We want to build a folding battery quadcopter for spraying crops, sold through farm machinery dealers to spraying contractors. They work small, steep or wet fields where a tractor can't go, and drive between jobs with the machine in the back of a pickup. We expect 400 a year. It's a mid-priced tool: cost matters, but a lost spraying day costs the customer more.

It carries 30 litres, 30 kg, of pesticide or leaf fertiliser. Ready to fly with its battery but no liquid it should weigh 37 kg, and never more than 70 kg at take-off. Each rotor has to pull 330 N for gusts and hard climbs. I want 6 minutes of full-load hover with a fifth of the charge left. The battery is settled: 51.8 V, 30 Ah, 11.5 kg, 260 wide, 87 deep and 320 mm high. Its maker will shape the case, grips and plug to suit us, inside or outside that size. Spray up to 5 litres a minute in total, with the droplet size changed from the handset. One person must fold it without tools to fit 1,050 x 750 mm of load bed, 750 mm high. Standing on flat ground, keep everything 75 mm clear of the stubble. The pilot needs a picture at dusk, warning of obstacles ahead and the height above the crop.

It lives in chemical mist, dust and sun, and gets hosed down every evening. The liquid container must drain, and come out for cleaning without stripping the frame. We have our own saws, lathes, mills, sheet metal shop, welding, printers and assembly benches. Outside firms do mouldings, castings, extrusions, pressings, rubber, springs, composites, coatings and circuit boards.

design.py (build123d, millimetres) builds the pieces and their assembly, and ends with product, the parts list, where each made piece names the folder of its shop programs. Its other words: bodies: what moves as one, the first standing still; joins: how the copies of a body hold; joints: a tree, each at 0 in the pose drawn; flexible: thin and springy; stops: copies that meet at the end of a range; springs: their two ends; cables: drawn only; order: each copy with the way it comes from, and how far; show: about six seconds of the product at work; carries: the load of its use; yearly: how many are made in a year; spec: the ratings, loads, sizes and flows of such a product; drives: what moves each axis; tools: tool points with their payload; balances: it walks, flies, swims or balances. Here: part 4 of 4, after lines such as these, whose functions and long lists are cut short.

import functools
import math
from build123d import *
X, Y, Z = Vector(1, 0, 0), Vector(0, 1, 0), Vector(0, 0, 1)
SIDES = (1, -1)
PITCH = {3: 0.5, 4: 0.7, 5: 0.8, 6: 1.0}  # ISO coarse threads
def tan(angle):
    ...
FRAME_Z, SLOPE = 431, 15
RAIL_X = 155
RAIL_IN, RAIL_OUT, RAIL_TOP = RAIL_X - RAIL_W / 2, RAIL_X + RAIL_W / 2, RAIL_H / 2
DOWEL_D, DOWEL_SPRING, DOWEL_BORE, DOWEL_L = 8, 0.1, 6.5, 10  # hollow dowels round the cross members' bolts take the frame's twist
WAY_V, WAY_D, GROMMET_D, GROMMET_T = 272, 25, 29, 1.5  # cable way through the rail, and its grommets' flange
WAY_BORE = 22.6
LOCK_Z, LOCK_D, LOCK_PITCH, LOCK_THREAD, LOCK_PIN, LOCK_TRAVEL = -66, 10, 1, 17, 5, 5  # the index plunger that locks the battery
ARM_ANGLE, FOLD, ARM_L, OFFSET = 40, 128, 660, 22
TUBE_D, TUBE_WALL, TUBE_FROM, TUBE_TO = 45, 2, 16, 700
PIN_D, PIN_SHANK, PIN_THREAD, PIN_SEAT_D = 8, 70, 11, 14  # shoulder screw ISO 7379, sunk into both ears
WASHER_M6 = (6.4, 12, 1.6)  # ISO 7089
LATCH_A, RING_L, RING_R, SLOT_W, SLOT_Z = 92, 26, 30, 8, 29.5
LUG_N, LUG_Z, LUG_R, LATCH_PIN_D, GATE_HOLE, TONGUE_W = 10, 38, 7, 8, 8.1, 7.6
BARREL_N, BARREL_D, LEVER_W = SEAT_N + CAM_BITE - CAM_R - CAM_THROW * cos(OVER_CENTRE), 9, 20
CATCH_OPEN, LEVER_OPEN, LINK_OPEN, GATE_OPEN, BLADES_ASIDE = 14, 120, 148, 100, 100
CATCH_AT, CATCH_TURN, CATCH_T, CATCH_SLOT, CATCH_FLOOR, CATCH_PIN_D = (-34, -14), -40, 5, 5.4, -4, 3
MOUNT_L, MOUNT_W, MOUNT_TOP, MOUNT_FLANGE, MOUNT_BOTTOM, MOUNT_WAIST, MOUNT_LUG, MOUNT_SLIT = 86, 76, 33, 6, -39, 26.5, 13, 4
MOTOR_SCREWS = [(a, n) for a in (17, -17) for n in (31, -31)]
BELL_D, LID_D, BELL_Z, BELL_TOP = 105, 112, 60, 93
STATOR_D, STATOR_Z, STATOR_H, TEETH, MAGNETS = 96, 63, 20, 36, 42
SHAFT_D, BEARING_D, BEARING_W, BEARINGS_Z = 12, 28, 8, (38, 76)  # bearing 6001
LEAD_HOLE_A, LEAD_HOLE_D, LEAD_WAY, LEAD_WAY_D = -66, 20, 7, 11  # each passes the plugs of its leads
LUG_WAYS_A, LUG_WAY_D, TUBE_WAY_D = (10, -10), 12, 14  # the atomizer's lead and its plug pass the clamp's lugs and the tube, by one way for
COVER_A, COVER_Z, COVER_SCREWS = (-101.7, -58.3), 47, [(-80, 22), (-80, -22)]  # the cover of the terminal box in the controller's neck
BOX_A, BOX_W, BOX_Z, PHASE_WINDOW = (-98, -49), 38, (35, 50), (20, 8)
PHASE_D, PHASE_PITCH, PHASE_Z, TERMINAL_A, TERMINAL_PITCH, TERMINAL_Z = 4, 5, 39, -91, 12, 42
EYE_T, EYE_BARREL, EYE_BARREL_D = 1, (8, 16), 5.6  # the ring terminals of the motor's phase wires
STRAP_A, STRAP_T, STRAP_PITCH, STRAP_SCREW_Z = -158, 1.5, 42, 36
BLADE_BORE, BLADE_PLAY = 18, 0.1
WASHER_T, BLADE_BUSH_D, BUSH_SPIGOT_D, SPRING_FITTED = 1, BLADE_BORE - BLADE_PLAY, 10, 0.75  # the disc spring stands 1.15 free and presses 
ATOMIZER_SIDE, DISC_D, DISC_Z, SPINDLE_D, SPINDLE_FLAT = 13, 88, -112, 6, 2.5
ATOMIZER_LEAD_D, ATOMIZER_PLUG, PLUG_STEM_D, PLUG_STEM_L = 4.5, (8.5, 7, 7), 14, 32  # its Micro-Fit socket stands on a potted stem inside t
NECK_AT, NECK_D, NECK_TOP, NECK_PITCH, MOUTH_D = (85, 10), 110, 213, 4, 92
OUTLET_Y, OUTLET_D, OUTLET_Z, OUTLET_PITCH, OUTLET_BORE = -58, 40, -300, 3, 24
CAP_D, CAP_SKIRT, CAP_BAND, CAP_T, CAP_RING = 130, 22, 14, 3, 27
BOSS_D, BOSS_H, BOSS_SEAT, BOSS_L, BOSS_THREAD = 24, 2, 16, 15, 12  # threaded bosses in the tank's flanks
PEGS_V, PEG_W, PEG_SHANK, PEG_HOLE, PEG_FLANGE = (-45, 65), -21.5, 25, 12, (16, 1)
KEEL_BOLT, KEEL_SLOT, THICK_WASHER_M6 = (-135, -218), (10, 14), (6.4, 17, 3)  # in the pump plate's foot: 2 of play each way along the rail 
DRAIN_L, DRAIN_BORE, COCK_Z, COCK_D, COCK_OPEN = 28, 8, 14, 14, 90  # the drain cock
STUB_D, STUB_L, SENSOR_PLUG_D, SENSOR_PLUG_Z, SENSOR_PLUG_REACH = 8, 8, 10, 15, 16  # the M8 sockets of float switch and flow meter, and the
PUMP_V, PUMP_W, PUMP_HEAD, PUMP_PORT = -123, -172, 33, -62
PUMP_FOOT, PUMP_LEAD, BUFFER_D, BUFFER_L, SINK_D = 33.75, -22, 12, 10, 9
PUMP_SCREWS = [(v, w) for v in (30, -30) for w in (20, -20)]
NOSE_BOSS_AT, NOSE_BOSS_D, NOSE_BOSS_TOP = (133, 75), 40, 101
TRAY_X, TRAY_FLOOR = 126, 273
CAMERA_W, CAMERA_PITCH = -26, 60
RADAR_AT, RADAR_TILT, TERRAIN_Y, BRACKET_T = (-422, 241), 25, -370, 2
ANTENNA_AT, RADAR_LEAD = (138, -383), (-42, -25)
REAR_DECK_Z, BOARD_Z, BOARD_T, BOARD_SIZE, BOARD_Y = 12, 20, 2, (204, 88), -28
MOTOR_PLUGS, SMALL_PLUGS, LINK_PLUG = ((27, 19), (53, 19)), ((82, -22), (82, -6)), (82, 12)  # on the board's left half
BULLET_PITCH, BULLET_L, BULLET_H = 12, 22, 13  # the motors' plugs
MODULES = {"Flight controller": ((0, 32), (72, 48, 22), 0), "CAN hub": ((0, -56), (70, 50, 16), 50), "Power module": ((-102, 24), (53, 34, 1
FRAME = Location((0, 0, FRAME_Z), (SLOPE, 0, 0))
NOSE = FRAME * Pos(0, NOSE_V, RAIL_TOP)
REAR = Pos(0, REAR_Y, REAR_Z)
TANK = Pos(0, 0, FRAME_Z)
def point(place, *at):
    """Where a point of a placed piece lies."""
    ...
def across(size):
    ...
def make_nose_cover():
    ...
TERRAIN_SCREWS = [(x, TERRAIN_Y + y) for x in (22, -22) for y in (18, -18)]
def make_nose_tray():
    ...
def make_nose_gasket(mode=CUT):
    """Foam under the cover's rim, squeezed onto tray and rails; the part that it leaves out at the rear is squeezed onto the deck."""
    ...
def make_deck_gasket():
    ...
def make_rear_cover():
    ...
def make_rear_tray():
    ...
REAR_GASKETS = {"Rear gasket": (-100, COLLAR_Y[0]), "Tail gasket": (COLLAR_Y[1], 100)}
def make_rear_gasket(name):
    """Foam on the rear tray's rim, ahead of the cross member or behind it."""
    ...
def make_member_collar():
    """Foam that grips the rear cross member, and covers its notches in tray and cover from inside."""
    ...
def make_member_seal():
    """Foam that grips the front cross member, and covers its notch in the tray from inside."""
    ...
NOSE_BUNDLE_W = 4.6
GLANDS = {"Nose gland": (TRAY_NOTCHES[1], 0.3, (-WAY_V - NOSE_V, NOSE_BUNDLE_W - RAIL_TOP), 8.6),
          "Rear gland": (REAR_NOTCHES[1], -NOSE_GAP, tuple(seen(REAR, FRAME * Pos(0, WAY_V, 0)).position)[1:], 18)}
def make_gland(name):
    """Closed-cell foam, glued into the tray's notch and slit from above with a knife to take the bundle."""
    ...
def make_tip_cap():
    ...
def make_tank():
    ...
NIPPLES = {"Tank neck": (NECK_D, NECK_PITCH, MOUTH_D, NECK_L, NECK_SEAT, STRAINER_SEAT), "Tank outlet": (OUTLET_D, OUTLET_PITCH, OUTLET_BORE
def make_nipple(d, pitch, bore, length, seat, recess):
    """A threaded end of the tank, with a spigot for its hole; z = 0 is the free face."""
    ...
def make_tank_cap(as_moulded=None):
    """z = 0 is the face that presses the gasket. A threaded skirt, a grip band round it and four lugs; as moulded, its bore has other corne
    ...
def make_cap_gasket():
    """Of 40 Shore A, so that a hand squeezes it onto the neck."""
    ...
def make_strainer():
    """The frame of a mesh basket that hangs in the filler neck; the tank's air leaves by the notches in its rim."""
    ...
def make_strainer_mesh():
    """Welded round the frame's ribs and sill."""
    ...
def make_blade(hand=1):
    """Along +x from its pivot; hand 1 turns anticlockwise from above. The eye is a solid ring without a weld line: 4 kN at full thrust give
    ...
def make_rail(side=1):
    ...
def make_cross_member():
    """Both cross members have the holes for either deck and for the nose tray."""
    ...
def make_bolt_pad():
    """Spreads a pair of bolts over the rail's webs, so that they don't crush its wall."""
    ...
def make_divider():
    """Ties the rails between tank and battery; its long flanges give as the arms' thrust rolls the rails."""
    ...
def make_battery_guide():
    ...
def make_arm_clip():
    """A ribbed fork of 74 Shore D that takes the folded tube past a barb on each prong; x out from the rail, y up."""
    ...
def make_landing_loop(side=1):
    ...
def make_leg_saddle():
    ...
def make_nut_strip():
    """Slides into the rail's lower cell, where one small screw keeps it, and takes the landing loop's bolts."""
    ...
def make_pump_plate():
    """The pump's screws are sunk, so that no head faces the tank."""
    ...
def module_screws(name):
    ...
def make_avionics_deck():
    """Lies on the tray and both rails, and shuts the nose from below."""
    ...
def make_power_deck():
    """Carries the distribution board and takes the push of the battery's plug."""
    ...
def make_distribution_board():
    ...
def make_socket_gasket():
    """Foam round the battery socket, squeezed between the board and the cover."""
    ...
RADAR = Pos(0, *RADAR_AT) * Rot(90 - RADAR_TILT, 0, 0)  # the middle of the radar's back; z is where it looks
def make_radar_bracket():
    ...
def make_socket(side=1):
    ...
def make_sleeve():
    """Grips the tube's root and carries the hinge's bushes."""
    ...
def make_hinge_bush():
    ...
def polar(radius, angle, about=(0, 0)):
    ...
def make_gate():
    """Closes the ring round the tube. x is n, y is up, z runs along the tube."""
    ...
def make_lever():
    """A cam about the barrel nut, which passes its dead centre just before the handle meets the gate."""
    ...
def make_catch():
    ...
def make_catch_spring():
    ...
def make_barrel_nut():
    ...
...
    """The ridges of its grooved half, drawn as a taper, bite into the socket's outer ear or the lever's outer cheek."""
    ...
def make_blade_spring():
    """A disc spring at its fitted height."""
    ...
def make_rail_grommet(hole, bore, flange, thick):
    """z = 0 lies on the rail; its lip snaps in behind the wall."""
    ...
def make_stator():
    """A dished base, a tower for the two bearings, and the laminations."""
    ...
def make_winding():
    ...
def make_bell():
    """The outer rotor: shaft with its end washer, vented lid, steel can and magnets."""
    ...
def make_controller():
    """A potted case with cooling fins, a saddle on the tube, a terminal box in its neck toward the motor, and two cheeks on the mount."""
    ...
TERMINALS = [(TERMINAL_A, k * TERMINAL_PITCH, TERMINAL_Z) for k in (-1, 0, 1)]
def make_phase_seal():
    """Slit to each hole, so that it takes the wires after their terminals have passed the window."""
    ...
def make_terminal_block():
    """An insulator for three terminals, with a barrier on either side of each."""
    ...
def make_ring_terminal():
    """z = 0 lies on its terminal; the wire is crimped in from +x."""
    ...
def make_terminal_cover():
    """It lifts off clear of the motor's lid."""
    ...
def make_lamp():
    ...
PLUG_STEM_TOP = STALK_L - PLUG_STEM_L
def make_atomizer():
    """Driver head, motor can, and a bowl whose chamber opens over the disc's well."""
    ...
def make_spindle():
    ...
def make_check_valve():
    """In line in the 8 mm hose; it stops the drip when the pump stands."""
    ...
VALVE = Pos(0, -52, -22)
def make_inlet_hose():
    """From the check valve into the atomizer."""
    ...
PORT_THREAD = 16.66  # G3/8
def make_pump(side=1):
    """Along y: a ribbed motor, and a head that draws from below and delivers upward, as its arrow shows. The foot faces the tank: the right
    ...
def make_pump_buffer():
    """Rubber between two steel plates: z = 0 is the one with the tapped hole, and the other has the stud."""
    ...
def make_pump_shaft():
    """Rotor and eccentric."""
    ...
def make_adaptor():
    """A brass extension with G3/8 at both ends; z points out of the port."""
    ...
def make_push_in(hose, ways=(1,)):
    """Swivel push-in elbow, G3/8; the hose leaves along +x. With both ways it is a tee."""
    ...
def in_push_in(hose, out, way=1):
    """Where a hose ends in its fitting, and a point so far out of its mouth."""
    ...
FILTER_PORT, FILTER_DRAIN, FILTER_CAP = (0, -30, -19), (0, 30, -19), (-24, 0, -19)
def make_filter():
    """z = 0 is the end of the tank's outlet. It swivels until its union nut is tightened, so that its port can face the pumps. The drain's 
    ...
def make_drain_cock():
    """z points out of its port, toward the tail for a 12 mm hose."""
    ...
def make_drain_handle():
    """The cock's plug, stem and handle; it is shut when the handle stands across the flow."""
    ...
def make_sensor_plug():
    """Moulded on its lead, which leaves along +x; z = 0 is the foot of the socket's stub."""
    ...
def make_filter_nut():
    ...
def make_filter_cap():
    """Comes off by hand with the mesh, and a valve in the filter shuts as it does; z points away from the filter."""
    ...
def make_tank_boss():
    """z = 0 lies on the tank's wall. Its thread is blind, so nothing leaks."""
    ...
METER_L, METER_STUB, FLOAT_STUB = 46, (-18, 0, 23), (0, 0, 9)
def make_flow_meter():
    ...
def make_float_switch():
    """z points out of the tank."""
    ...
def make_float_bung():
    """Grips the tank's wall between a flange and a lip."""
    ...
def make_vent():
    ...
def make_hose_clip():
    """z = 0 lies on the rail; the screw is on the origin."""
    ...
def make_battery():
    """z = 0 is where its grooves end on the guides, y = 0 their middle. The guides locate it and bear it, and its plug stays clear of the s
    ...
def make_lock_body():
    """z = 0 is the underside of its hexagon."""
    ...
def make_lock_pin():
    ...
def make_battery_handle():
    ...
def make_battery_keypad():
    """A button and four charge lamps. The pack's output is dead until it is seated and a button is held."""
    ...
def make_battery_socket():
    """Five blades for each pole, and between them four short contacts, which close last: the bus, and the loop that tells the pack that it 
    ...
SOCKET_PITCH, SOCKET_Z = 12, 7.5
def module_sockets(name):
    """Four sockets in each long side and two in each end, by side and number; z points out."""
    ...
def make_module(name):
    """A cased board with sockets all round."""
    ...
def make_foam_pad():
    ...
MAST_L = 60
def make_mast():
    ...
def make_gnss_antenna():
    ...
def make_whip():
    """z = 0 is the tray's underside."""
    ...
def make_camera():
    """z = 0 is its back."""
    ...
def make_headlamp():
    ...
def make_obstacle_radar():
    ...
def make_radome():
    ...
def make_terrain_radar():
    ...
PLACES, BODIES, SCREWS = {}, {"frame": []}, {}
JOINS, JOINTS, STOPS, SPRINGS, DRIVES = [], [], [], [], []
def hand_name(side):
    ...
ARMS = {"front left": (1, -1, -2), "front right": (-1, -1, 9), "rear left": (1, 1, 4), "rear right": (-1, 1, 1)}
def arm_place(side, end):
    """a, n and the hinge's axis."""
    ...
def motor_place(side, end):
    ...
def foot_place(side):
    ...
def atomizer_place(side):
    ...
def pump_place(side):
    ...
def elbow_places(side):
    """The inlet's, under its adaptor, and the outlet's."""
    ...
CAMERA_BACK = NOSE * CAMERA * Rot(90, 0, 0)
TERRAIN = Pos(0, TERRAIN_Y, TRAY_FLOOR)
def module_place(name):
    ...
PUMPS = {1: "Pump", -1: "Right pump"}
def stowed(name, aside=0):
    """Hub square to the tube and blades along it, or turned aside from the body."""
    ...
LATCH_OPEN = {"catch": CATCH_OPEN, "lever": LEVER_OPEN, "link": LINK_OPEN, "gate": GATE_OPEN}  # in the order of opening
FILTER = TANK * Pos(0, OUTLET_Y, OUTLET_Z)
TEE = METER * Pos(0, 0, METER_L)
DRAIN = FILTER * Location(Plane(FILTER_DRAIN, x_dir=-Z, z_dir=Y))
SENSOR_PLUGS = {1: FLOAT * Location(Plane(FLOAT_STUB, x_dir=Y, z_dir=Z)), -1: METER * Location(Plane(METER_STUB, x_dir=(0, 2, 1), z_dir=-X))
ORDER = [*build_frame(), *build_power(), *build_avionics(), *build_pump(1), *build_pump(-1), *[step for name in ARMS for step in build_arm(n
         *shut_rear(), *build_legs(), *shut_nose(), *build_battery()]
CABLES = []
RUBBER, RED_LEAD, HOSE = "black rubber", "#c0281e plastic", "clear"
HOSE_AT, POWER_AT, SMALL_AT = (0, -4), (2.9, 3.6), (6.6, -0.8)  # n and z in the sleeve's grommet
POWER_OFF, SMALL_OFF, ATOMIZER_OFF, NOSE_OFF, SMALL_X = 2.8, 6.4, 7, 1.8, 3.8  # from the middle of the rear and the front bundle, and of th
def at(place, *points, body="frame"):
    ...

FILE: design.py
def cable(d, finish, corners):
    """Laid straight from corner to corner, round bends of a good three diameters."""
    ways = [(b - a).normalized() for (_, a), (_, b) in zip(corners, corners[1:])]
    through = [[*corners[0], ways[0]]]
    for (body, p), a, b in zip(corners[1:], ways, ways[1:]):
        lead = 3.05 * d * tan(a.get_angle(b) / 2)
        through += [[body, p - a * lead, a], [body, p + b * lead, b]] if lead > 1.5 else [[body, p, (a + b).normalized()]]
    CABLES.append({"d": d, "finish": finish, "through": [*through, [*corners[-1], ways[-1]]]})


def plug(name, side, k, out=16):
    return at(module_place(name) * module_sockets(name)[side, k], (0, 0, 0), (0, 0, out))


def along_tube(name, n, z):
    """Through the sleeve's grommet, and on in a loose coil, which gives the 50 mm that folding draws out."""
    side, end, _ = ARMS[name]
    coil = [(84 + 21 * k, *polar(9, 90 * k)) for k in range(21)]
    return at(arm_place(side, end), *[(a, OFFSET + n + dn, z * side * end + dz) for a, dn, dz in ((TUBE_FROM + 6, 0, 0), (60, 0, 0), *coil)], body=f"{name} arm")


def into_arm(name, n, z, dv=0, dw=0):
    """From the rail's cable way through the socket's window into the arm."""
    side, end, _ = ARMS[name]
    return at(FRAME, (side * (RAIL_OUT + 8), end * (WAY_V + dv), end * dw)) + at(arm_place(side, end), (-3, OFFSET + n, z * side * end)) + along_tube(name, n, z)


def to_controller(name, a, n, z):
    return at(motor_place(*ARMS[name][:2]), (LEAD_HOLE_A - 40, n, z), (LEAD_HOLE_A + a, n, z), (LEAD_HOLE_A + a, n, LEAD_TOP), body=f"{name} arm")


def along_rail(side, x, w, rear=0, front=0):
    """Inside the rail, from the rear cable way to the front one; rear and front say how far beyond the middle of each."""
    return at(FRAME, (side * (RAIL_X + x), WAY_V + rear, w), (side * (RAIL_X + x), -WAY_V - front, w))


def in_nose(side, x, dv, dw):
    """A place in the bundle that passes the nose's gland."""
    return at(FRAME, (side * x, -WAY_V - dv * NOSE_OFF, NOSE_BUNDLE_W + dw * NOSE_OFF))


def wire_motors(side):
    hand = hand_name(side).lower()
    front, rear = f"front {hand}", f"rear {hand}"
    for k in SIDES:
        for name, (x, y), loop, drop in ((rear, MOTOR_PLUGS[1], 48, -30), (front, MOTOR_PLUGS[0], 60, -41)):
            x, y, down, z = side * (x + k * BULLET_PITCH / 2), BOARD_Y + y + BULLET_L / 2, side * (111 + 3 * k), BOARD_Z + BOARD_T + BULLET_H / 2
            start = at(REAR, (x, y, z), (x, loop - 3 * k, z), (side * (98 - 3 * k), loop - 3 * k, z + 4), (down, drop, z + 8))
            if name == rear:
                start += at(FRAME, (down, WAY_V + POWER_OFF, k * POWER_OFF))
                rest = into_arm(name, POWER_AT[0] * k * side, POWER_AT[1], POWER_OFF, k * POWER_OFF)
            else:
                start += at(FRAME, (down, WAY_V - POWER_OFF, k * POWER_OFF)) + along_rail(side, 0, k * POWER_OFF, -POWER_OFF, -POWER_OFF)
                rest = into_arm(name, POWER_AT[0] * k * side, POWER_AT[1])[1:]
            cable(5.5, RED_LEAD if k == side else RUBBER, start + rest + to_controller(name, 2, 3.2 * k, 0))
    for name in (front, rear):
        for k, (a, n, z) in enumerate(TERMINALS, -1):
            eye = [(a + reach, n, z + EYE_BARREL_D / 2 + 0.2) for reach in (EYE_BARREL[0] + 2, EYE_BARREL[1] + 4)]
            rise = [(BOX_A[1] - 4, k * PHASE_PITCH, PHASE_Z), *[(-30.5, k * PHASE_PITCH, high) for high in (PHASE_Z, STATOR_Z - 3)]]
            cable(PHASE_D, RUBBER, at(motor_place(*ARMS[name][:2]), *eye, *rise, body=f"{name} arm"))
        first = name == front
        k = (3 if first else 2) if side > 0 else (0 if first else 1)
        start = plug("Flight controller", "rear", k, 23 if first else 28)
        y = 76 if first else 81
        start += at(NOSE, ((k - 1.5) * SOCKET_PITCH, y, -25 - 5 * first), (side * 90, y, -25 - 5 * first))
        if first:
            rest = in_nose(side, 114, 1, -1) + into_arm(name, -SMALL_AT[0], SMALL_AT[1], NOSE_OFF, NOSE_OFF - NOSE_BUNDLE_W)
        else:
            rest = in_nose(side, 114, 1, 1) + along_rail(side, SMALL_X, SMALL_OFF, 0, NOSE_OFF)[::-1] + into_arm(name, -SMALL_AT[0], SMALL_AT[1])[1:]
        cable(3.5, RUBBER, start + rest + to_controller(name, -5, 0, 4))


def from_board(side, plug_at, x, y, v, w):
    """Up from a plug on the board, over its edge and down to the rail's cable way."""
    px, py, top = side * plug_at[0], BOARD_Y + plug_at[1], BOARD_Z + BOARD_T + 10
    return at(REAR, (px, py, top), (px, py, top + 16), (side * x, y, top + 16)) + at(FRAME, (side * x, WAY_V + v, w))


def wire_sprayer(side):
    name = f"rear {hand_name(side).lower()}"
    arm, motor, foot, pump = f"{name} arm", motor_place(side, 1), foot_place(side), pump_place(side)
    lead = from_board(side, SMALL_PLUGS[1], 118, -27, ATOMIZER_OFF, 0) + into_arm(name, *SMALL_AT, ATOMIZER_OFF) + at(motor, (-50, 0, -8), body=arm)
    lead += at(foot, (LUG_WAYS_A[0], 0, 31), (LEAD_WAY, 0, 2), (LEAD_WAY, 0, -FOOT_T - 1), body=arm)
    cable(ATOMIZER_LEAD_D, RUBBER, lead + at(foot * STALK, (4.5, 6.5, 15), (0, 0, PLUG_STEM_TOP - 20), (0, 0, PLUG_STEM_TOP + ATOMIZER_PLUG[2]), body=arm))
    lead = from_board(side, SMALL_PLUGS[0], 118, -47, 0, -SMALL_OFF) + along_rail(side, -SMALL_X, -SMALL_OFF)
    cable(3.5, RUBBER, lead + at(FRAME, (side * 132, -WAY_V, -11), (side * 133, -WAY_V, -110), (side * 168, -215, PUMP_W)) + at(pump, (side * 48, PUMP_LEAD, 0), (side * 25, PUMP_LEAD, 0)))
    inlet, outlet = elbow_places(side)
    cable(12, HOSE, at(TEE, *in_push_in(12, 14, side)) + at(inlet, *in_push_in(12, 14))[::-1])
    under = lambda v: (side * (RAIL_X + 5.8), v, -RAIL_TOP - 7)
    hose = at(outlet, *in_push_in(8, 27)) + at(FRAME, (side * 154, -90, -95), under(-45), under(135), (side * 180, 172, -34))
    hose += at(arm_place(side, 1), (-22, -22, -7 * side), (-22, OFFSET, HOSE_AT[1] * side)) + along_tube(name, *HOSE_AT)
    hose += at(motor, (-20, 6, 2), (MOUNT_L / 2 + 7, 0, 2), (MOUNT_L / 2 + 7, 0, -70), body=arm) + at(atomizer_place(side) * VALVE, (0, 0, 36), (0, 0, 8), body=arm)
    cable(8, HOSE, hose)


def link_lead(side):
    """From the board through the rail, and up through the deck."""
    rear = from_board(side, LINK_PLUG, 116, -18, 0, SMALL_OFF) + along_rail(side, -SMALL_X, SMALL_OFF, 0, -NOSE_OFF)
    return rear + in_nose(side, 115, -1, 1) + at(NOSE, (side * 92, 78, -16), (side * 54, 76, -14), (side * 52, 76, 14))


def wire_nose():
    cable(3.5, RUBBER, link_lead(-1) + plug("Power module", "left", 1, 22)[::-1])
    cable(3.5, RUBBER, link_lead(1) + at(NOSE, (50, -8, 10)) + plug("CAN hub", "rear", 3, 14)[::-1])
    for a, b in ((("Power module", "left", 0, 13), ("Flight controller", "right", 0, 13)), (("Radio", "right", 0, 11), ("Flight controller", "left", 0, 11)),
                 (("Flight controller", "front", 2, 12), ("CAN hub", "rear", 2, 12)), (("Power module", "front", 3, 24), ("CAN hub", "rear", 0, 17))):
        cable(2.5, RUBBER, plug(*a) + plug(*b)[::-1])
    cable(2.5, RUBBER, plug("Power module", "front", 2, 24) + at(NOSE, (-72, -20, 28), (84, -20, 28)) + plug("Radio", "front", 2, 19)[::-1])  # 12 V
    cable(3, RUBBER, plug("Radio", "front", 0, 42) + at(NOSE, (80, -44, CAMERA_W), (22, -44, CAMERA_W), (3, -68, CAMERA_W)) + at(CAMERA_BACK, (3, 0, 0)))  # video
    for side, hand in zip(SIDES, ("left", "right")):
        x, v = side * NOSE_BOSS_AT[0], NOSE_BOSS_AT[1]
        cable(2.5, RUBBER, at(NOSE, (x - side * 14, v, MAST_L + 8), (x - side * 26, v, MAST_L + 8), (side * 100, v - 16, 34), (side * 60, 44, 34)) + plug("Flight controller", hand, 1, 15)[::-1])
        stud = at(Pos(side * ANTENNA_AT[0], ANTENNA_AT[1], TRAY_FLOOR), (0, 0, 26), (0, 0, 11))
        cable(2, RUBBER, plug("Radio", "front", 2 + side, 42 + 6 * side) + at(NOSE, (100 + (0.5 + side) * SOCKET_PITCH, -40 - 6 * side, -10)) + stud)
    cable(3, RUBBER, plug("CAN hub", "right", 0, 22) + at(NOSE, (-54, -62, -24), (-3, -70, CAMERA_W)) + at(CAMERA_BACK, (-3, 0, 0)))
    cable(3, RUBBER, plug("CAN hub", "left", 0, 22) + at(NOSE, (54, -58, -20)) + at(TERRAIN, (0, 0, 22), (0, 0, -BRACKET_T)))
    cable(3, RUBBER, plug("CAN hub", "right", 1, 30) + at(NOSE, (-62, -50, -30)) + at(TERRAIN, (*RADAR_LEAD, 16), (*RADAR_LEAD, -16)) + at(RADAR, (-50, -8, 6), (-34.5, -8, 6)))
    for side, k, under in ((1, ("left", 1, 26), at(TANK, (45, -112, -304))), (-1, ("rear", 1, 24), [])):
        sensor = at(SENSOR_PLUGS[side], *[(SENSOR_PLUG_REACH + out, 0, SENSOR_PLUG_Z) for out in (0, 12)]) + under
        rise = at(TANK, (side * 50, -206, -150)) + at(FRAME, (side * 138, 16 - WAY_V, -85)) + in_nose(side, 138, -1, -1) + in_nose(side, 114, -1, -1)
        cable(2.5, RUBBER, sensor + rise + at(NOSE, (side * 96, 84, -20), (side * 44, 76, -20), (side * 44, 76, 22), (side * 44, 0, 22)) + ([*at(NOSE, (58, -24, 12))] if side > 0 else []) + plug("CAN hub", *k)[::-1])


for side in SIDES:
    wire_motors(side)
    wire_sprayer(side)
wire_nose()


def copies(piece, shape):
    return [place * shape for place in PLACES[piece]]


if __name__ == "__main__":
    assembly = Compound(children=[
        *copies("Left rail", make_rail(1)),  # Left rail
        *copies("Nut strip", make_nut_strip()),  # Nut strip
        *copies("Rail grommet", make_rail_grommet(WAY_D, WAY_BORE, GROMMET_D, GROMMET_T)),  # Rail grommet
        *copies("Peg grommet", make_rail_grommet(PEG_HOLE, PIN_D - 0.2, *PEG_FLANGE)),  # Peg grommet
        *copies("Cross member", make_cross_member()),  # Cross member
        *copies("Dowel", make_ring(DOWEL_BORE, DOWEL_D + DOWEL_SPRING, DOWEL_L)),  # Dowel
        *copies("Member collar", make_member_collar()),  # Member collar
        *copies("Right rail", make_rail(-1)),  # Right rail
        *copies("Bolt pad", make_bolt_pad()),  # Bolt pad
        *copies("Divider", make_divider()),  # Divider
        *copies("Battery guide", make_battery_guide()),  # Battery guide
        *copies("Lock body", make_lock_body()),  # Lock body
        *copies("Lock pin", make_lock_pin()),  # Lock pin
        *copies("Hose clip", make_hose_clip()),  # Hose clip
        *copies("Left socket", make_socket(1)),  # Left socket
        *copies("Lock nut M6", make_lock_nut(6)),  # Lock nut M6
        *copies("Arm clip", make_arm_clip()),  # Arm clip
        *copies("Right socket", make_socket(-1)),  # Right socket
        *copies("Power deck", make_power_deck()),  # Power deck
        *copies("Board standoff", make_board_standoff()),  # Board standoff
        *copies("Distribution board", make_distribution_board()),  # Distribution board
        *copies("Battery socket", make_battery_socket()),  # Battery socket
        *copies("Socket gasket", make_socket_gasket()),  # Socket gasket
        *copies("Rear cover", make_rear_cover()),  # Rear cover
        *copies("Rear tray", make_rear_tray()),  # Rear tray
        *copies("Rear gasket", make_rear_gasket("Rear gasket")),  # Rear gasket
        *copies("Tail gasket", make_rear_gasket("Tail gasket")),  # Tail gasket
        *copies("Rear gland", make_gland("Rear gland")),  # Rear gland
        *copies("Avionics deck", make_avionics_deck()),  # Avionics deck
        *copies("Foam pad", make_foam_pad()),  # Foam pad
        *copies("Flight controller", make_module("Flight controller")),  # Flight controller
        *copies("CAN hub", make_module("CAN hub")),  # CAN hub
        *copies("Power module", make_module("Power module")),  # Power module
        *copies("Radio", make_module("Radio")),  # Radio
        *copies("Mast", make_mast()),  # Mast
        *copies("GNSS antenna", make_gnss_antenna()),  # GNSS antenna
        *copies("Nose cover", make_nose_cover()),  # Nose cover
        *copies("Nose gasket", make_nose_gasket()),  # Nose gasket
        *copies("Deck gasket", make_deck_gasket()),  # Deck gasket
        *copies("Nose gland", make_gland("Nose gland")),  # Nose gland
        *copies("Member seal", make_member_seal()),  # Member seal
        *copies("Radar bracket", make_radar_bracket()),  # Radar bracket
        *copies("Obstacle radar", make_obstacle_radar()),  # Obstacle radar
        *copies("Radome", make_radome()),  # Radome
        *copies("Nose tray", make_nose_tray()),  # Nose tray
        *copies("Camera", make_camera()),  # Camera
        *copies("Headlamp", make_headlamp()),  # Headlamp
        *copies("Terrain radar", make_terrain_radar()),  # Terrain radar
        *copies("Whip antenna", make_whip()),  # Whip antenna
        *copies("Leg saddle", make_leg_saddle()),  # Leg saddle
        *copies("Leg washer", make_ring(*WASHER_M6)),  # Leg washer
        *copies("Left landing loop", make_landing_loop(1)),  # Left landing loop
        *copies("Right landing loop", make_landing_loop(-1)),  # Right landing loop
        *copies("Pump plate", make_pump_plate()),  # Pump plate
        *copies("Pump", make_pump(1)),  # Pump
        *copies("Pump shaft", make_pump_shaft()),  # Pump shaft
        *copies("Right pump", make_pump(-1)),  # Right pump
        *copies("Right pump shaft", make_pump_shaft()),  # Right pump shaft
        *copies("Pump buffer", make_pump_buffer()),  # Pump buffer
        *copies("Inlet adaptor", make_adaptor()),  # Inlet adaptor
        *copies("Inlet elbow", make_push_in(12)),  # Inlet elbow
        *copies("Outlet elbow", make_push_in(8)),  # Outlet elbow
        *copies("Sleeve", make_sleeve()),  # Sleeve
        *copies("Hinge bush", make_hinge_bush()),  # Hinge bush
        *copies("Arm tube", make_arm_tube(-1)),  # Arm tube
        *copies("Rear arm tube", make_arm_tube(1)),  # Rear arm tube
        *copies("Sleeve grommet", make_sleeve_grommet()),  # Sleeve grommet
        *copies("Tube grommet", make_tube_grommet()),  # Tube grommet
        *copies("Motor mount", make_motor_mount()),  # Motor mount
        *copies("Stator", make_stator()),  # Stator
        *copies("Winding", make_winding()),  # Winding
        *copies("Bearing outer ring", make_ring(17.3, BEARING_D, BEARING_W)),  # Bearing outer ring
        *copies("Bearing inner ring", make_ring(SHAFT_D, 17.1, BEARING_W)),  # Bearing inner ring
        *copies("Bell", make_bell()),  # Bell
        *copies("Front controller", make_controller()),  # Front controller
        *copies("Green lamp", make_lamp()),  # Green lamp
        *copies("Terminal block", make_terminal_block()),  # Terminal block
        *copies("Phase seal", make_phase_seal()),  # Phase seal
        *copies("Ring terminal", make_ring_terminal()),  # Ring terminal
        *copies("Terminal cover", make_terminal_cover()),  # Terminal cover
        *copies("Strap", make_strap()),  # Strap
        *copies("Tip cap", make_tip_cap()),  # Tip cap
        *copies("Hub", make_hub()),  # Hub
        *copies("Hub washer", make_hub_washer()),  # Hub washer
        *copies("Blade bush", make_blade_bush()),  # Blade bush
        *copies("Blade washer", make_ring(BLADE_BORE + 0.2, 28, WASHER_T)),  # Blade washer
        *copies("Clockwise blade", make_blade(-1)),  # Clockwise blade
        *copies("Blade spring", make_blade_spring()),  # Blade spring
        *copies("Hub plate", make_hub_plate()),  # Hub plate
        *copies("Hinge pin", make_shoulder_screw(PIN_SHANK)),  # Hinge pin
        *copies("Hinge washer", make_ring(*WASHER_M6)),  # Hinge washer
        *copies("Gate", make_gate()),  # Gate
        *copies("Gate pin", make_grooved_pin(LATCH_PIN_D, RING_L)),  # Gate pin
        *copies("Link pin", make_link_pin()),  # Link pin
        *copies("Lever", make_lever()),  # Lever
        *copies("Barrel nut", make_barrel_nut()),  # Barrel nut
        *copies("Catch", make_catch()),  # Catch
        *copies("Catch spring", make_catch_spring()),  # Catch spring
        *copies("Catch pin", make_grooved_pin(CATCH_PIN_D, LEVER_W)),  # Catch pin
        *copies("Anticlockwise blade", make_blade(1)),  # Anticlockwise blade
        *copies("Rear controller", make_controller()),  # Rear controller
        *copies("Red lamp", make_lamp()),  # Red lamp
        *copies("Stalk foot", make_stalk_foot()),  # Stalk foot
        *copies("Grommet", make_ring(ATOMIZER_LEAD_D, LEAD_WAY_D + 1, FOOT_T)),  # Grommet
        *copies("Stalk", make_stalk()),  # Stalk
        *copies("Boot", make_boot()),  # Boot
        *copies("Atomizer", make_atomizer()),  # Atomizer

        *copies("Atomizer seal", make_ring(SPINDLE_D - 0.6, 16.6, 7)),  # Atomizer seal
        *copies("Spindle", make_spindle()),  # Spindle
        *copies("Lock nut M4", make_lock_nut(4)),  # Lock nut M4
        *copies("Disc", make_disc()),  # Disc
        *copies("Inlet hose", make_inlet_hose()),  # Inlet hose
        *copies("Check valve", make_check_valve()),  # Check valve
        *copies("Tank", make_tank()),  # Tank
        *copies("Tank neck", make_nipple(*NIPPLES["Tank neck"])),  # Tank neck
        *copies("Tank outlet", make_nipple(*NIPPLES["Tank outlet"])),  # Tank outlet
        *copies("Tank boss", make_tank_boss()),  # Tank boss
        *copies("Float switch", make_float_switch()),  # Float switch
        *copies("Float bung", make_float_bung()),  # Float bung
        *copies("Filter", make_filter()),  # Filter
        *copies("Filter nut", make_filter_nut()),  # Filter nut
        *copies("Filter cap", make_filter_cap()),  # Filter cap
        *copies("Flow meter", make_flow_meter()),  # Flow meter
        *copies("Tee", make_push_in(12, SIDES)),  # Tee
        *copies("Drain cock", make_drain_cock()),  # Drain cock
        *copies("Drain handle", make_drain_handle()),  # Drain handle
        *copies("Sensor plug", make_sensor_plug()),  # Sensor plug
        *copies("Tank peg", make_shoulder_screw(PEG_SHANK)),  # Tank peg
        *copies("Keel washer", make_ring(*THICK_WASHER_M6)),  # Keel washer
        *copies("Strainer", make_strainer()),  # Strainer
        *copies("Strainer mesh", make_strainer_mesh()),  # Strainer mesh
        *copies("Tank cap", make_tank_cap()),  # Tank cap
        *copies("Cap gasket", make_cap_gasket()),  # Cap gasket
        *copies("Vent", make_vent()),  # Vent
        *copies("Battery", make_battery()),  # Battery
        *copies("Battery handle", make_battery_handle()),  # Battery handle
        *copies("Battery keypad", make_battery_keypad()),  # Battery keypad
        *copies("Cap screw M3x8", make_screw("ISO4762", 3, 8)),  # Cap screw M3x8
        *copies("Cap screw M3x12", make_screw("ISO4762", 3, 12)),  # Cap screw M3x12
        *copies("Cap screw M4x12", make_screw("ISO4762", 4, 12)),  # Cap screw M4x12
        *copies("Cap screw M4x14", make_screw("ISO4762", 4, 14)),  # Cap screw M4x14
        *copies("Cap screw M4x30", make_screw("ISO4762", 4, 30)),  # Cap screw M4x30
        *copies("Cap screw M4x35", make_screw("ISO4762", 4, 35)),  # Cap screw M4x35
        *copies("Cap screw M6x65", make_screw("ISO4762", 6, 65)),  # Cap screw M6x65
        *copies("Countersunk screw M4x8", make_screw("ISO10642", 4, 8)),  # Countersunk screw M4x8
        *copies("Button screw M3x6", make_screw("ISO7380", 3, 6)),  # Button screw M3x6
        *copies("Button screw M3x8", make_screw("ISO7380", 3, 8)),  # Button screw M3x8
        *copies("Button screw M3x10", make_screw("ISO7380", 3, 10)),  # Button screw M3x10
        *copies("Button screw M4x6", make_screw("ISO7380", 4, 6)),  # Button screw M4x6
        *copies("Button screw M4x8", make_screw("ISO7380", 4, 8)),  # Button screw M4x8
        *copies("Button screw M4x10", make_screw("ISO7380", 4, 10)),  # Button screw M4x10
        *copies("Button screw M4x12", make_screw("ISO7380", 4, 12)),  # Button screw M4x12
        *copies("Button screw M4x40", make_screw("ISO7380", 4, 40)),  # Button screw M4x40
        *copies("Button screw M5x8", make_screw("ISO7380", 5, 8)),  # Button screw M5x8
        *copies("Button screw M5x25", make_screw("ISO7380", 5, 25)),  # Button screw M5x25
        *copies("Button screw M6x16", make_screw("ISO7380", 6, 16)),  # Button screw M6x16
        *copies("Button screw M6x35", make_screw("ISO7380", 6, 35)),  # Button screw M6x35
        *copies("Button screw M6x40", make_screw("ISO7380", 6, 40)),  # Button screw M6x40
        *copies("Tapping screw 4.2x9.5", make_screw("TAPPING", 4.2, 9.5)),  # Tapping screw 4.2x9.5
        *copies("Tapping screw 4.8x13", make_screw("TAPPING", 4.8, 13)),  # Tapping screw 4.8x13
        *copies("Tapping screw 4.8x19", make_screw("TAPPING", 4.8, 19)),  # Tapping screw 4.8x19
    ])


def made(folder, material, finish, **words):
    return {"folder": folder, "material": material, "finish": finish, **words}


def bought(name, finish, material, grams, *threads):
    return {"bought": name, "finish": finish, "material": material, "grams": grams, **({"threads": list(threads)} if threads else {})}


def thread(at, along, d, depth, pitch=None, male=False):
    return {"male": male, "d": d, "pitch": pitch or PITCH[d], "from": Vector(at), "to": Vector(at) + Vector(along) * depth}


def port(at, along, depth, male=False):
    return thread(at, along, PORT_THREAD, depth, 1.337, male)


ALLOY, SHEET, NYLON, STAINLESS = "aluminium 6061-T6", "aluminium 5052-H32", "PA6-GF30", "stainless steel 303"
ANODISED, RED, BLACK = "#1b1b1d anodised", "#b3161c anodised", "#1b1b1d paint"
ORANGE, GREY, PLASTIC, MILKY = "#ee7f26 plastic", "#464b4a plastic", "#1f1f21 plastic", "#ededf0 plastic"
MOTOR = "outrunner motor with stator 96 x 20, on two 6001 bearings, 76 rpm/V, 52 V 3000 W, 6600 W peak"
ESC = "motor controller 52 V 80 A, 200 A peak, potted, with a lamp set to green or red, three M4 phase terminals and 7 mm bullet plugs"
ESC_THREADS = [*[thread((STRAP_A + a, s * TUBE_D / 2, STRAP_SCREW_Z), -s * Y, 3, 8) for s in SIDES for a in across(STRAP_PITCH)], *[thread((*at, COVER_Z), -Z, 3, 8) for at in COVER_SCREWS]]
ATOMIZER, PUMP = "centrifugal atomizer with brushless motor 52 V 200 W, 14000 rpm", "brushless motor 52 V 100 W with diaphragm pump head, 5 l/min open, 9 bar shut, {}-hand head"
PACK = "lithium battery 14S 51.8 V 30 Ah with protection board and thermistor, power button, seat interlock and solid-state output with 20 A soft start"
CAMERA_UNIT, RADAR_UNIT = "camera 1080p with Ethernet video output and two lamps 12 V 8 W", "obstacle radar 24 GHz 12 V 2 W"
FLOAT_UNIT, FILTER_UNIT = "upright float switch with rubber bung, 16 mm hole, M8 socket", "tank outlet filter, 50 mesh, with union nut, seal, drain port and self-closing stop valve"
DRAIN_UNIT = "drain cock G3/8 with O-ring, quarter turn, bore 8, tail for 12 mm hose"
LOCK_UNIT = "index plunger M10x1, pin 5, travel 5, with rest position, stainless"
MODULE_UNITS = {"Flight controller": ("flight controller with inertial unit and barometer, IP67, 5 V 5 W", 90), "CAN hub": ("CAN hub, 12 ports, IP67, 12 V 1 W", 60),
                "Power module": ("power module 52 V to 12 V and 5 V, 60 W, fused, IP67", 45), "Radio": ("radio and video link with Ethernet video input and fan 12 V 6 W", 90)}
SPIN = {f"{name} rotor": 1800 for name in ARMS} | {"rear left disc": 3600, "rear right disc": 3600, "left pump": 1800, "right pump": 1800}


def stow(aside):
    return {"move": {joint: value + SPIN.get(joint, 0) for name in ARMS for joint, value in stowed(name, aside * name.startswith("front")).items()}, "seconds": 0.6}


def fold(end):
    """Opens the latches of a pair of arms, folds them, and shuts the latches again."""
    names = [name for name in ARMS if name.startswith(end)]
    latch = lambda part, share: {"move": {f"{name} {part}": LATCH_OPEN[part] * share for name in names}, "seconds": 0.12}
    return [*[latch(part, 1) for part in LATCH_OPEN], {"move": {f"{name} arm": FOLD for name in names}, "seconds": 1}, *[latch(part, 0) for part in reversed(LATCH_OPEN)]]


product = {
    "name": "Aolan spraying quadcopter",
    "yearly": 400,
    "pieces": {
        "Left rail": made("left_rail", ALLOY, ANODISED),
        "Right rail": made("right_rail", ALLOY, ANODISED),
        "Cross member": made("cross_member", ALLOY, ANODISED),
        "Bolt pad": made("bolt_pad", SHEET, ANODISED),
        "Divider": made("divider", SHEET, ANODISED),
        "Battery guide": made("battery_guide", NYLON, PLASTIC),
        "Arm clip": made("arm_clip", "TPU", PLASTIC),  # 74 Shore D; its prongs give as the tube passes, and hold it with about 120 N
        "Left landing loop": made("left_landing_loop", ALLOY, BLACK),
        "Right landing loop": made("right_landing_loop", ALLOY, BLACK),
        "Leg saddle": made("leg_saddle", ALLOY, ANODISED),
        "Nut strip": made("nut_strip", ALLOY, "aluminium"),
        "Left socket": made("left_socket", ALLOY, ANODISED),
        "Right socket": made("right_socket", ALLOY, ANODISED),
        "Sleeve": made("sleeve", ALLOY, ANODISED),
        "Hinge bush": made("hinge_bush", "phosphor bronze", "bronze"),
        "Gate": made("gate", ALLOY, ANODISED),
        "Lever": made("lever", ALLOY, RED),
        "Catch": made("catch", ALLOY, ANODISED),
        "Catch spring": made("catch_spring", "stainless steel 304", "stainless steel"),
        "Barrel nut": made("barrel_nut", STAINLESS, "stainless steel"),
        "Link pin": made("link_pin", "stainless steel 420", "stainless steel"),
        "Motor mount": made("motor_mount", ALLOY, ANODISED),
        "Strap": made("strap", SHEET, ANODISED),
        "Tip cap": made("tip_cap", "ASA", ORANGE),
        "Hub": made("hub", ALLOY, ANODISED),
        "Hub washer": made("hub_washer", SHEET, "aluminium"),
        "Hub plate": made("hub_plate", ALLOY, ANODISED),
        "Blade bush": made("blade_bush", STAINLESS, "stainless steel"),
        "Anticlockwise blade": made("anticlockwise_blade", NYLON, "#38383c plastic"),  # both blades are of glass-filled nylon
        "Clockwise blade": made("clockwise_blade", NYLON, "#38383c plastic"),
        "Stalk foot": made("stalk_foot", ALLOY, ANODISED),
        "Stalk": made("stalk", ALLOY, ANODISED),
        "Boot": made("boot", "rubber EPDM", "black rubber"),
        "Disc": made("disc", "acetal (POM)", PLASTIC),
        "Pump plate": made("pump_plate", SHEET, ANODISED),
        "Tank": made("tank", "HDPE", MILKY),
        **{name: made(name.lower().replace(" ", "_"), "HDPE", MILKY, threads=[thread((0, 0, 0), -Z, d, length, pitch, True)]) for name, (d, pitch, _, length, *_) in NIPPLES.items()},
        "Tank cap": made("tank_cap", "PP", "#33302f plastic", threads=[thread((0, 0, 0), -Z, NECK_D, CAP_SKIRT, NECK_PITCH)]),
        "Cap gasket": made("cap_gasket", "rubber EPDM", "black rubber"),
        "Strainer": made("strainer", "PP", "white plastic"),
        "Nose cover": made("nose_cover", "ASA", ORANGE),
        "Nose tray": made("nose_tray", "ASA", GREY),
        **{name: made(name.lower().replace(" ", "_"), "foam", "black rubber") for name in ("Nose gasket", "Deck gasket", *REAR_GASKETS, *GLANDS, "Member collar", "Member seal")},
        "Avionics deck": made("avionics_deck", SHEET, ANODISED),
        "Radar bracket": made("radar_bracket", SHEET, ANODISED),
        "Rear cover": made("rear_cover", "ASA", ORANGE),
        "Rear tray": made("rear_tray", "ASA", GREY),
        "Power deck": made("power_deck", SHEET, ANODISED),
        "Distribution board": made("distribution_board", "FR4", "green plastic"),
        "Socket gasket": made("socket_gasket", "foam", "black rubber"),
        "Arm tube": bought("carbon fibre tube 45 x 41, cut and drilled to order for a front arm", "#232325 plastic", "carbon fibre", 285),
        "Rear arm tube": bought("carbon fibre tube 45 x 41, cut and drilled to order for a rear arm", "#232325 plastic", "carbon fibre", 285),
        "Dowel": {**bought("spring dowel sleeve ISO 13337, 8 x 10, stainless", "stainless steel", "stainless spring steel 301", 1.3), "flexible": True},
        "Lock body": bought(LOCK_UNIT, "stainless steel", STAINLESS, 10, thread((0, 0, -1), -Z, LOCK_D, LOCK_THREAD - 1, LOCK_PITCH, True)),
        "Lock pin": bought(LOCK_UNIT, PLASTIC, STAINLESS, 10),
        "Catch pin": bought(f"grooved pin ISO 8745, {CATCH_PIN_D} x {LEVER_W}, stainless", "stainless steel", "stainless steel 304", 1.1),
        **{name: bought(f"shoulder screw ISO 7379, 8 x {shank}, M6, ground, stainless", "stainless steel", "stainless steel 304", grams, thread((0, 0, -shank), -Z, 6, PIN_THREAD, male=True))
           for name, shank, grams in (("Hinge pin", PIN_SHANK, 35), ("Tank peg", PEG_SHANK, 17))},
        "Keel washer": bought("thick washer DIN 7349, M6, stainless", "stainless steel", "stainless steel 304", 4.7),
        **{name: {"bought": "ISO7089 M6", "finish": "stainless steel", "material": "stainless steel 304"} for name in ("Hinge washer", "Leg washer")},
        "Gate pin": bought("grooved pin ISO 8745, 8 x 26, stainless", "stainless steel", "stainless steel 304", 10),
        "Stator": bought(MOTOR, BLACK, "steel", 430, *[thread((*at, MOUNT_TOP), Z, 4, 10) for at in MOTOR_SCREWS]),
        "Winding": bought(MOTOR, "copper", "copper", 250),
        "Bell": bought(MOTOR, BLACK, "steel", 405, *[thread((*at, BELL_TOP), -Z, 4, 8) for at in HUB_SCREWS]),
        "Bearing outer ring": bought(MOTOR, "steel", "bearing steel 100Cr6", 16),
        "Bearing inner ring": bought(MOTOR, "steel", "bearing steel 100Cr6", 6),
        "Blade spring": {**bought("disc spring DIN 2093 C, 20 x 10.2 x 0.5, stainless, 254 N", "stainless steel", "stainless spring steel 301", 0.9), "flexible": True},
        "Blade washer": bought("nylon washer 18.2 x 28 x 1", PLASTIC, "PA6", 0.4),
        "Front controller": bought(ESC, BLACK, "aluminium", 340, *ESC_THREADS),
        "Green lamp": bought(ESC, "#5df0a0 plastic", "PC", 20),
        "Rear controller": bought(ESC, BLACK, "aluminium", 340, *ESC_THREADS),
        "Red lamp": bought(ESC, "#ff5a55 plastic", "PC", 20),
        "Terminal block": bought(ESC, PLASTIC, "PBT-GF30 V0", 13, *[thread(at, -Z, 4, 6) for at in TERMINALS]),  # its threads are brass
        "Phase seal": bought(ESC, "black rubber", "silicone", 1),
        "Terminal cover": bought("terminal cover with seal, supplied loose with the controller", PLASTIC, "PA6-GF30 V0", 11),
        "Ring terminal": bought("tubular ring terminal M4, tinned, crimped on the phase wire", "tin", "copper", 1.5),
        "Atomizer": bought(ATOMIZER, PLASTIC, "PP", 270),
        "Atomizer seal": bought(ATOMIZER, "black rubber", "rubber FKM", 3),
        "Spindle": bought(ATOMIZER, "stainless steel", "stainless steel 316", 60, thread((0, 0, DISC_Z + 4 - DISC_HUB), Z, 3, 8)),
        "Check valve": bought("in-line check valve, push-in 8 mm, opens at 0.3 bar", PLASTIC, "PP", 12),
        "Inlet hose": {**bought("polyurethane hose 8 x 5, cut to length", "clear", "TPU", 2), "flexible": True},
        **{name: bought(PUMP.format(hand_name(side).lower()), PLASTIC, "PP", 430, *[thread((-side * PUMP_FOOT, v, w), side * X, 4, 9) for v, w in PUMP_SCREWS],
                        *[port((0, PUMP_PORT, s * PUMP_HEAD), -s * Z, 10) for s in SIDES]) for side, name in PUMPS.items()},
        **{f"{name} shaft": bought(PUMP.format(hand_name(side).lower()), "steel", "steel", 130) for side, name in PUMPS.items()},
        "Pump buffer": bought("rubber buffer 12 x 10, M4 stud and tapped hole, stainless", "black rubber", "rubber EPDM", 4, thread((0, 0, 0), Z, 4, 6), thread((0, 0, BUFFER_L), Z, 4, 8, male=True)),
        "Inlet adaptor": bought("brass extension G3/8 x 22, with O-ring", "brass", "brass CW617N", 40, port((0, 0, 0), -Z, 8, True), port((0, 0, 22), -Z, 10)),
        "Inlet elbow": bought("swivelling push-in elbow G3/8, 12 mm, with O-ring", PLASTIC, "PP", 30, port((0, 0, 0), -Z, 8, True)),
        "Outlet elbow": bought("swivelling push-in elbow G3/8, 8 mm, with O-ring", PLASTIC, "PP", 24, port((0, 0, 0), -Z, 8, True)),
        "Filter": bought(FILTER_UNIT, PLASTIC, "PP", 40, port(FILTER_PORT, Y, 9), port(FILTER_DRAIN, -Y, 9)),
        "Filter nut": bought(FILTER_UNIT, PLASTIC, "PP", 12, thread((0, 0, 0), Z, OUTLET_D, 10, OUTLET_PITCH)),
        "Filter cap": bought(FILTER_UNIT, PLASTIC, "PP", 8),
        "Tank boss": bought("spin-weld boss for polyethylene tanks, with blind M6 brass insert", MILKY, "HDPE", 6, thread((0, 0, BOSS_H), -Z, 6, BOSS_THREAD)),
        "Strainer mesh": {**bought("woven polypropylene filter mesh, 0.4 mm openings, cut to shape", "white plastic", "PP", 2), "flexible": True},
        "Drain cock": bought(DRAIN_UNIT, PLASTIC, "PP", 14, port((0, 0, 0), -Z, 8, True)),
        "Drain handle": bought(DRAIN_UNIT, PLASTIC, "PP", 4),
        "Flow meter": bought("flow meter G3/8 with O-ring, 10 l/min, 5 V, M8 socket", PLASTIC, "PP", 55, port((0, 0, 0), -Z, 8, True), port((0, 0, METER_L), -Z, 9), thread(METER_STUB, -X, STUB_D, STUB_L, 1, True)),
        "Sensor plug": bought("angled M8 sensor plug, keyed, three poles, IP67, with knurled nut, moulded on its lead", PLASTIC, "PA6", 6, thread((0, 0, 1), Z, STUB_D, STUB_L - 1, 1)),
        "Tee": bought("swivelling push-in tee G3/8, 12 mm, with O-ring", PLASTIC, "PP", 36, port((0, 0, 0), -Z, 8, True)),
        "Float switch": bought(FLOAT_UNIT, "white plastic", "PP", 12, thread(FLOAT_STUB, Z, STUB_D, STUB_L, 1, True)),
        "Float bung": bought(FLOAT_UNIT, "black rubber", "rubber EPDM", 2),
        "Grommet": bought("split rubber cable seal for an 11 mm hole, 4.5 bore, 5 long", "black rubber", "rubber EPDM", 0.6),
        "Sleeve grommet": bought("open rubber grommet for a 24 mm hole, 20 bore, 4 mm wall", "black rubber", "rubber EPDM", 1.5),
        "Tube grommet": bought("open rubber grommet for a 20 mm hole, 16 bore, 2 mm wall", "black rubber", "rubber EPDM", 0.8),
        "Rail grommet": bought("open rubber grommet for a 25 mm hole, 22.6 bore, 1.8 mm wall", "black rubber", "rubber EPDM", 0.8),
        "Peg grommet": bought("open rubber grommet for a 12 mm hole, 7.8 bore, 1.8 mm wall", "black rubber", "rubber EPDM", 0.4),
        "Vent": bought("push-in breather valve, 6 mm hole", "#33302f plastic", "silicone", 1),
        "Hose clip": bought("screw-down clip for 8 mm hose", PLASTIC, "PA6", 2),
        "Battery": bought(PACK, "#85888b plastic", "ABS", 11450),
        "Battery handle": bought(PACK, PLASTIC, "PA6", 50),
        "Battery keypad": bought(PACK, "#38383c plastic", "PC", 1),
        "Battery socket": bought("blade socket for the battery, 60 V 260 A, 550 A for 10 s, with four last-mating signal contacts, board mounting", PLASTIC, "PBT-GF30 V0", 70),
        "Board standoff": {"bought": "STANDOFF M3x8"},
        **{name: bought(unit, PLASTIC, "ABS", grams, *[thread((x - MODULES[name][0][0], 0, 0), Z, 3, 6) for x, _ in module_screws(name)]) for name, (unit, grams) in MODULE_UNITS.items()},
        "Foam pad": bought("self-adhesive damping pad 64 x 40 x 3", "black rubber", "foam", 2),
        "Mast": bought("aluminium antenna pillar 60 long, M4 in both ends", "aluminium", "aluminium", 8, thread((0, 0, 0), Z, 4, 10), thread((0, 0, MAST_L), -Z, 4, 10)),
        "GNSS antenna": bought("satellite positioning antenna with compass 5 V 0.5 W", PLASTIC, "ABS", 25, thread((0, 0, 0), -Z, 4, 7, male=True)),
        "Whip antenna": bought("whip antenna 2.4 GHz with M6 stud", PLASTIC, "TPE", 12, thread((0, 0, 0), Z, 6, 11, male=True)),
        "Camera": bought(CAMERA_UNIT, PLASTIC, "ABS", 70, *[thread((x, 0, 0), Z, 3, 7) for x in across(CAMERA_PITCH)]),
        "Headlamp": bought(CAMERA_UNIT, "white plastic", "PC", 1),
        "Obstacle radar": bought(RADAR_UNIT, PLASTIC, "ABS", 80, *[thread((s * 20, -10, 0), Z, 3, 7) for s in SIDES]),
        "Radome": bought(RADAR_UNIT, "#63635f plastic", "ABS", 5),
        "Terrain radar": bought("terrain radar 24 GHz 12 V 2 W", PLASTIC, "ABS", 60, *[thread((x, y - TERRAIN_Y, 0), Z, 4, 9) for x, y in TERRAIN_SCREWS]),
        **{f"Lock nut M{d}": {"bought": f"ISO10511 M{d}", "finish": "stainless steel", "material": "stainless steel 304"} for d in NUTS},
        # Every machine screw without a lock nut has a locking patch on its thread
        **{piece: {"bought": f"{standard} {'' if standard == 'TAPPING' else 'M'}{d}x{length}", "finish": "stainless steel", "material": "stainless steel 304"} for piece, (standard, d, length) in SCREWS.items()},
    },
    "bodies": BODIES,
    "joins": JOINS,
    "joints": JOINTS,
    "stops": STOPS,
    "springs": SPRINGS,
    "drives": DRIVES,  # a rotor's speed is the one without load; its peak torque gives 330 N at 3700 rpm, on a charged battery
    "tools": [{"on": "Tank-1", "at": [0, 0, FRAME_Z], "payload_kg": 30}],
    "balances": True,
    "carries": [{"on": ["Tank-1"], "newtons": 300}],
    # Supply: the battery gives 51.8 V and 201 A in loaded hover (510 A peak, for 10 s) through its socket to the distribution board.
    #     It is plugged in dead. With its seat contact closed through 1 kilohm on the board, a button switches it on, and it charges the 4.6 mF of board and controllers with 20 A, in 14 ms.
    #   51.8 V, 47 A each (127 A peak): board to each motor controller by two 10 AWG silicone leads; the stator's three phase wires are screwed to its terminals. No brakes or encoders.
    #     Each lead ends in a 7 mm bullet plug of its own (150 A, 11 across; male for plus, female for minus), which passes every grommet on its way.
    #   51.8 V, fused: board to each pump (2 A, 4.5 A peak, fuse 5 A, cores 0.5 mm2) and each atomizer (4 A, 8.3 A for 2 s, fuse 6.3 A, cores 0.82 mm2), whose drivers are built in.
    #     Their leads also carry the speed signal, and their Micro-Fit contacts bear 7 and 8.5 A. The time-lag ceramic fuses break 1500 A at 125 V DC; a short at a plug draws 1300 A.
    #   51.8 V, 1.2 A, fuse 3.15 A, cores 0.5 mm2: board to the power module. It gives 12 V by one lead to the radio and by one to the CAN hub (camera, radars), and 5 V (flight controller, antennas, meter, float).
    # Signals: flight controller to each motor controller by a five-core lead; all sensors, pumps and atomizers by the CAN hub.
    #     Pumps, atomizers and battery share a bus of 250 kbit/s, which bears their stubs; it ends in 120 ohms at the hub and on the board.
    #   Stop: the handset disarms the controllers through the radio, and switching the battery off or pulling it cuts every rail; the aircraft has no stop button.
    "cables": CABLES,  # the four hoses are listed with them
    "order": ORDER,
    "show": [
        {"move": SPIN, "seconds": 3.5, "steady": True},
        stow(BLADES_ASIDE), *fold("front"), *fold("rear"), stow(0),
    ],
    "spec": {
        "grams": 37000, "size": [None, None, 655], "volts": 51.8, "watts": 10400,  # 25.5 kg and a battery of 11.5 kg
        "loads": [{"on": "Motor mount-1", "newtons": 330, "way": Z}],  # the greatest thrust that one drive unit is rated for
        "flows": [{"of": "water", "bar": 0.05, "in": point(FILTER, 0, 0, 8), "out": point(TEE, *in_push_in(12, -2)[1]), "bore": 6},
                  {"of": "water", "bar": 0.05, "in": point(DRAIN, 0, 0, -6), "out": point(DRAIN, 0, 0, DRAIN_L + 17), "open": {"drain": COCK_OPEN}, "shut": {"drain": 0}, "bore": 6},
                  {"of": "water", "bar": 0.3, "in": point(atomizer_place(1) * VALVE, 0, 0, 18), "out": point(atomizer_place(1), 9, 0, -100), "bore": 3}],
    },
}
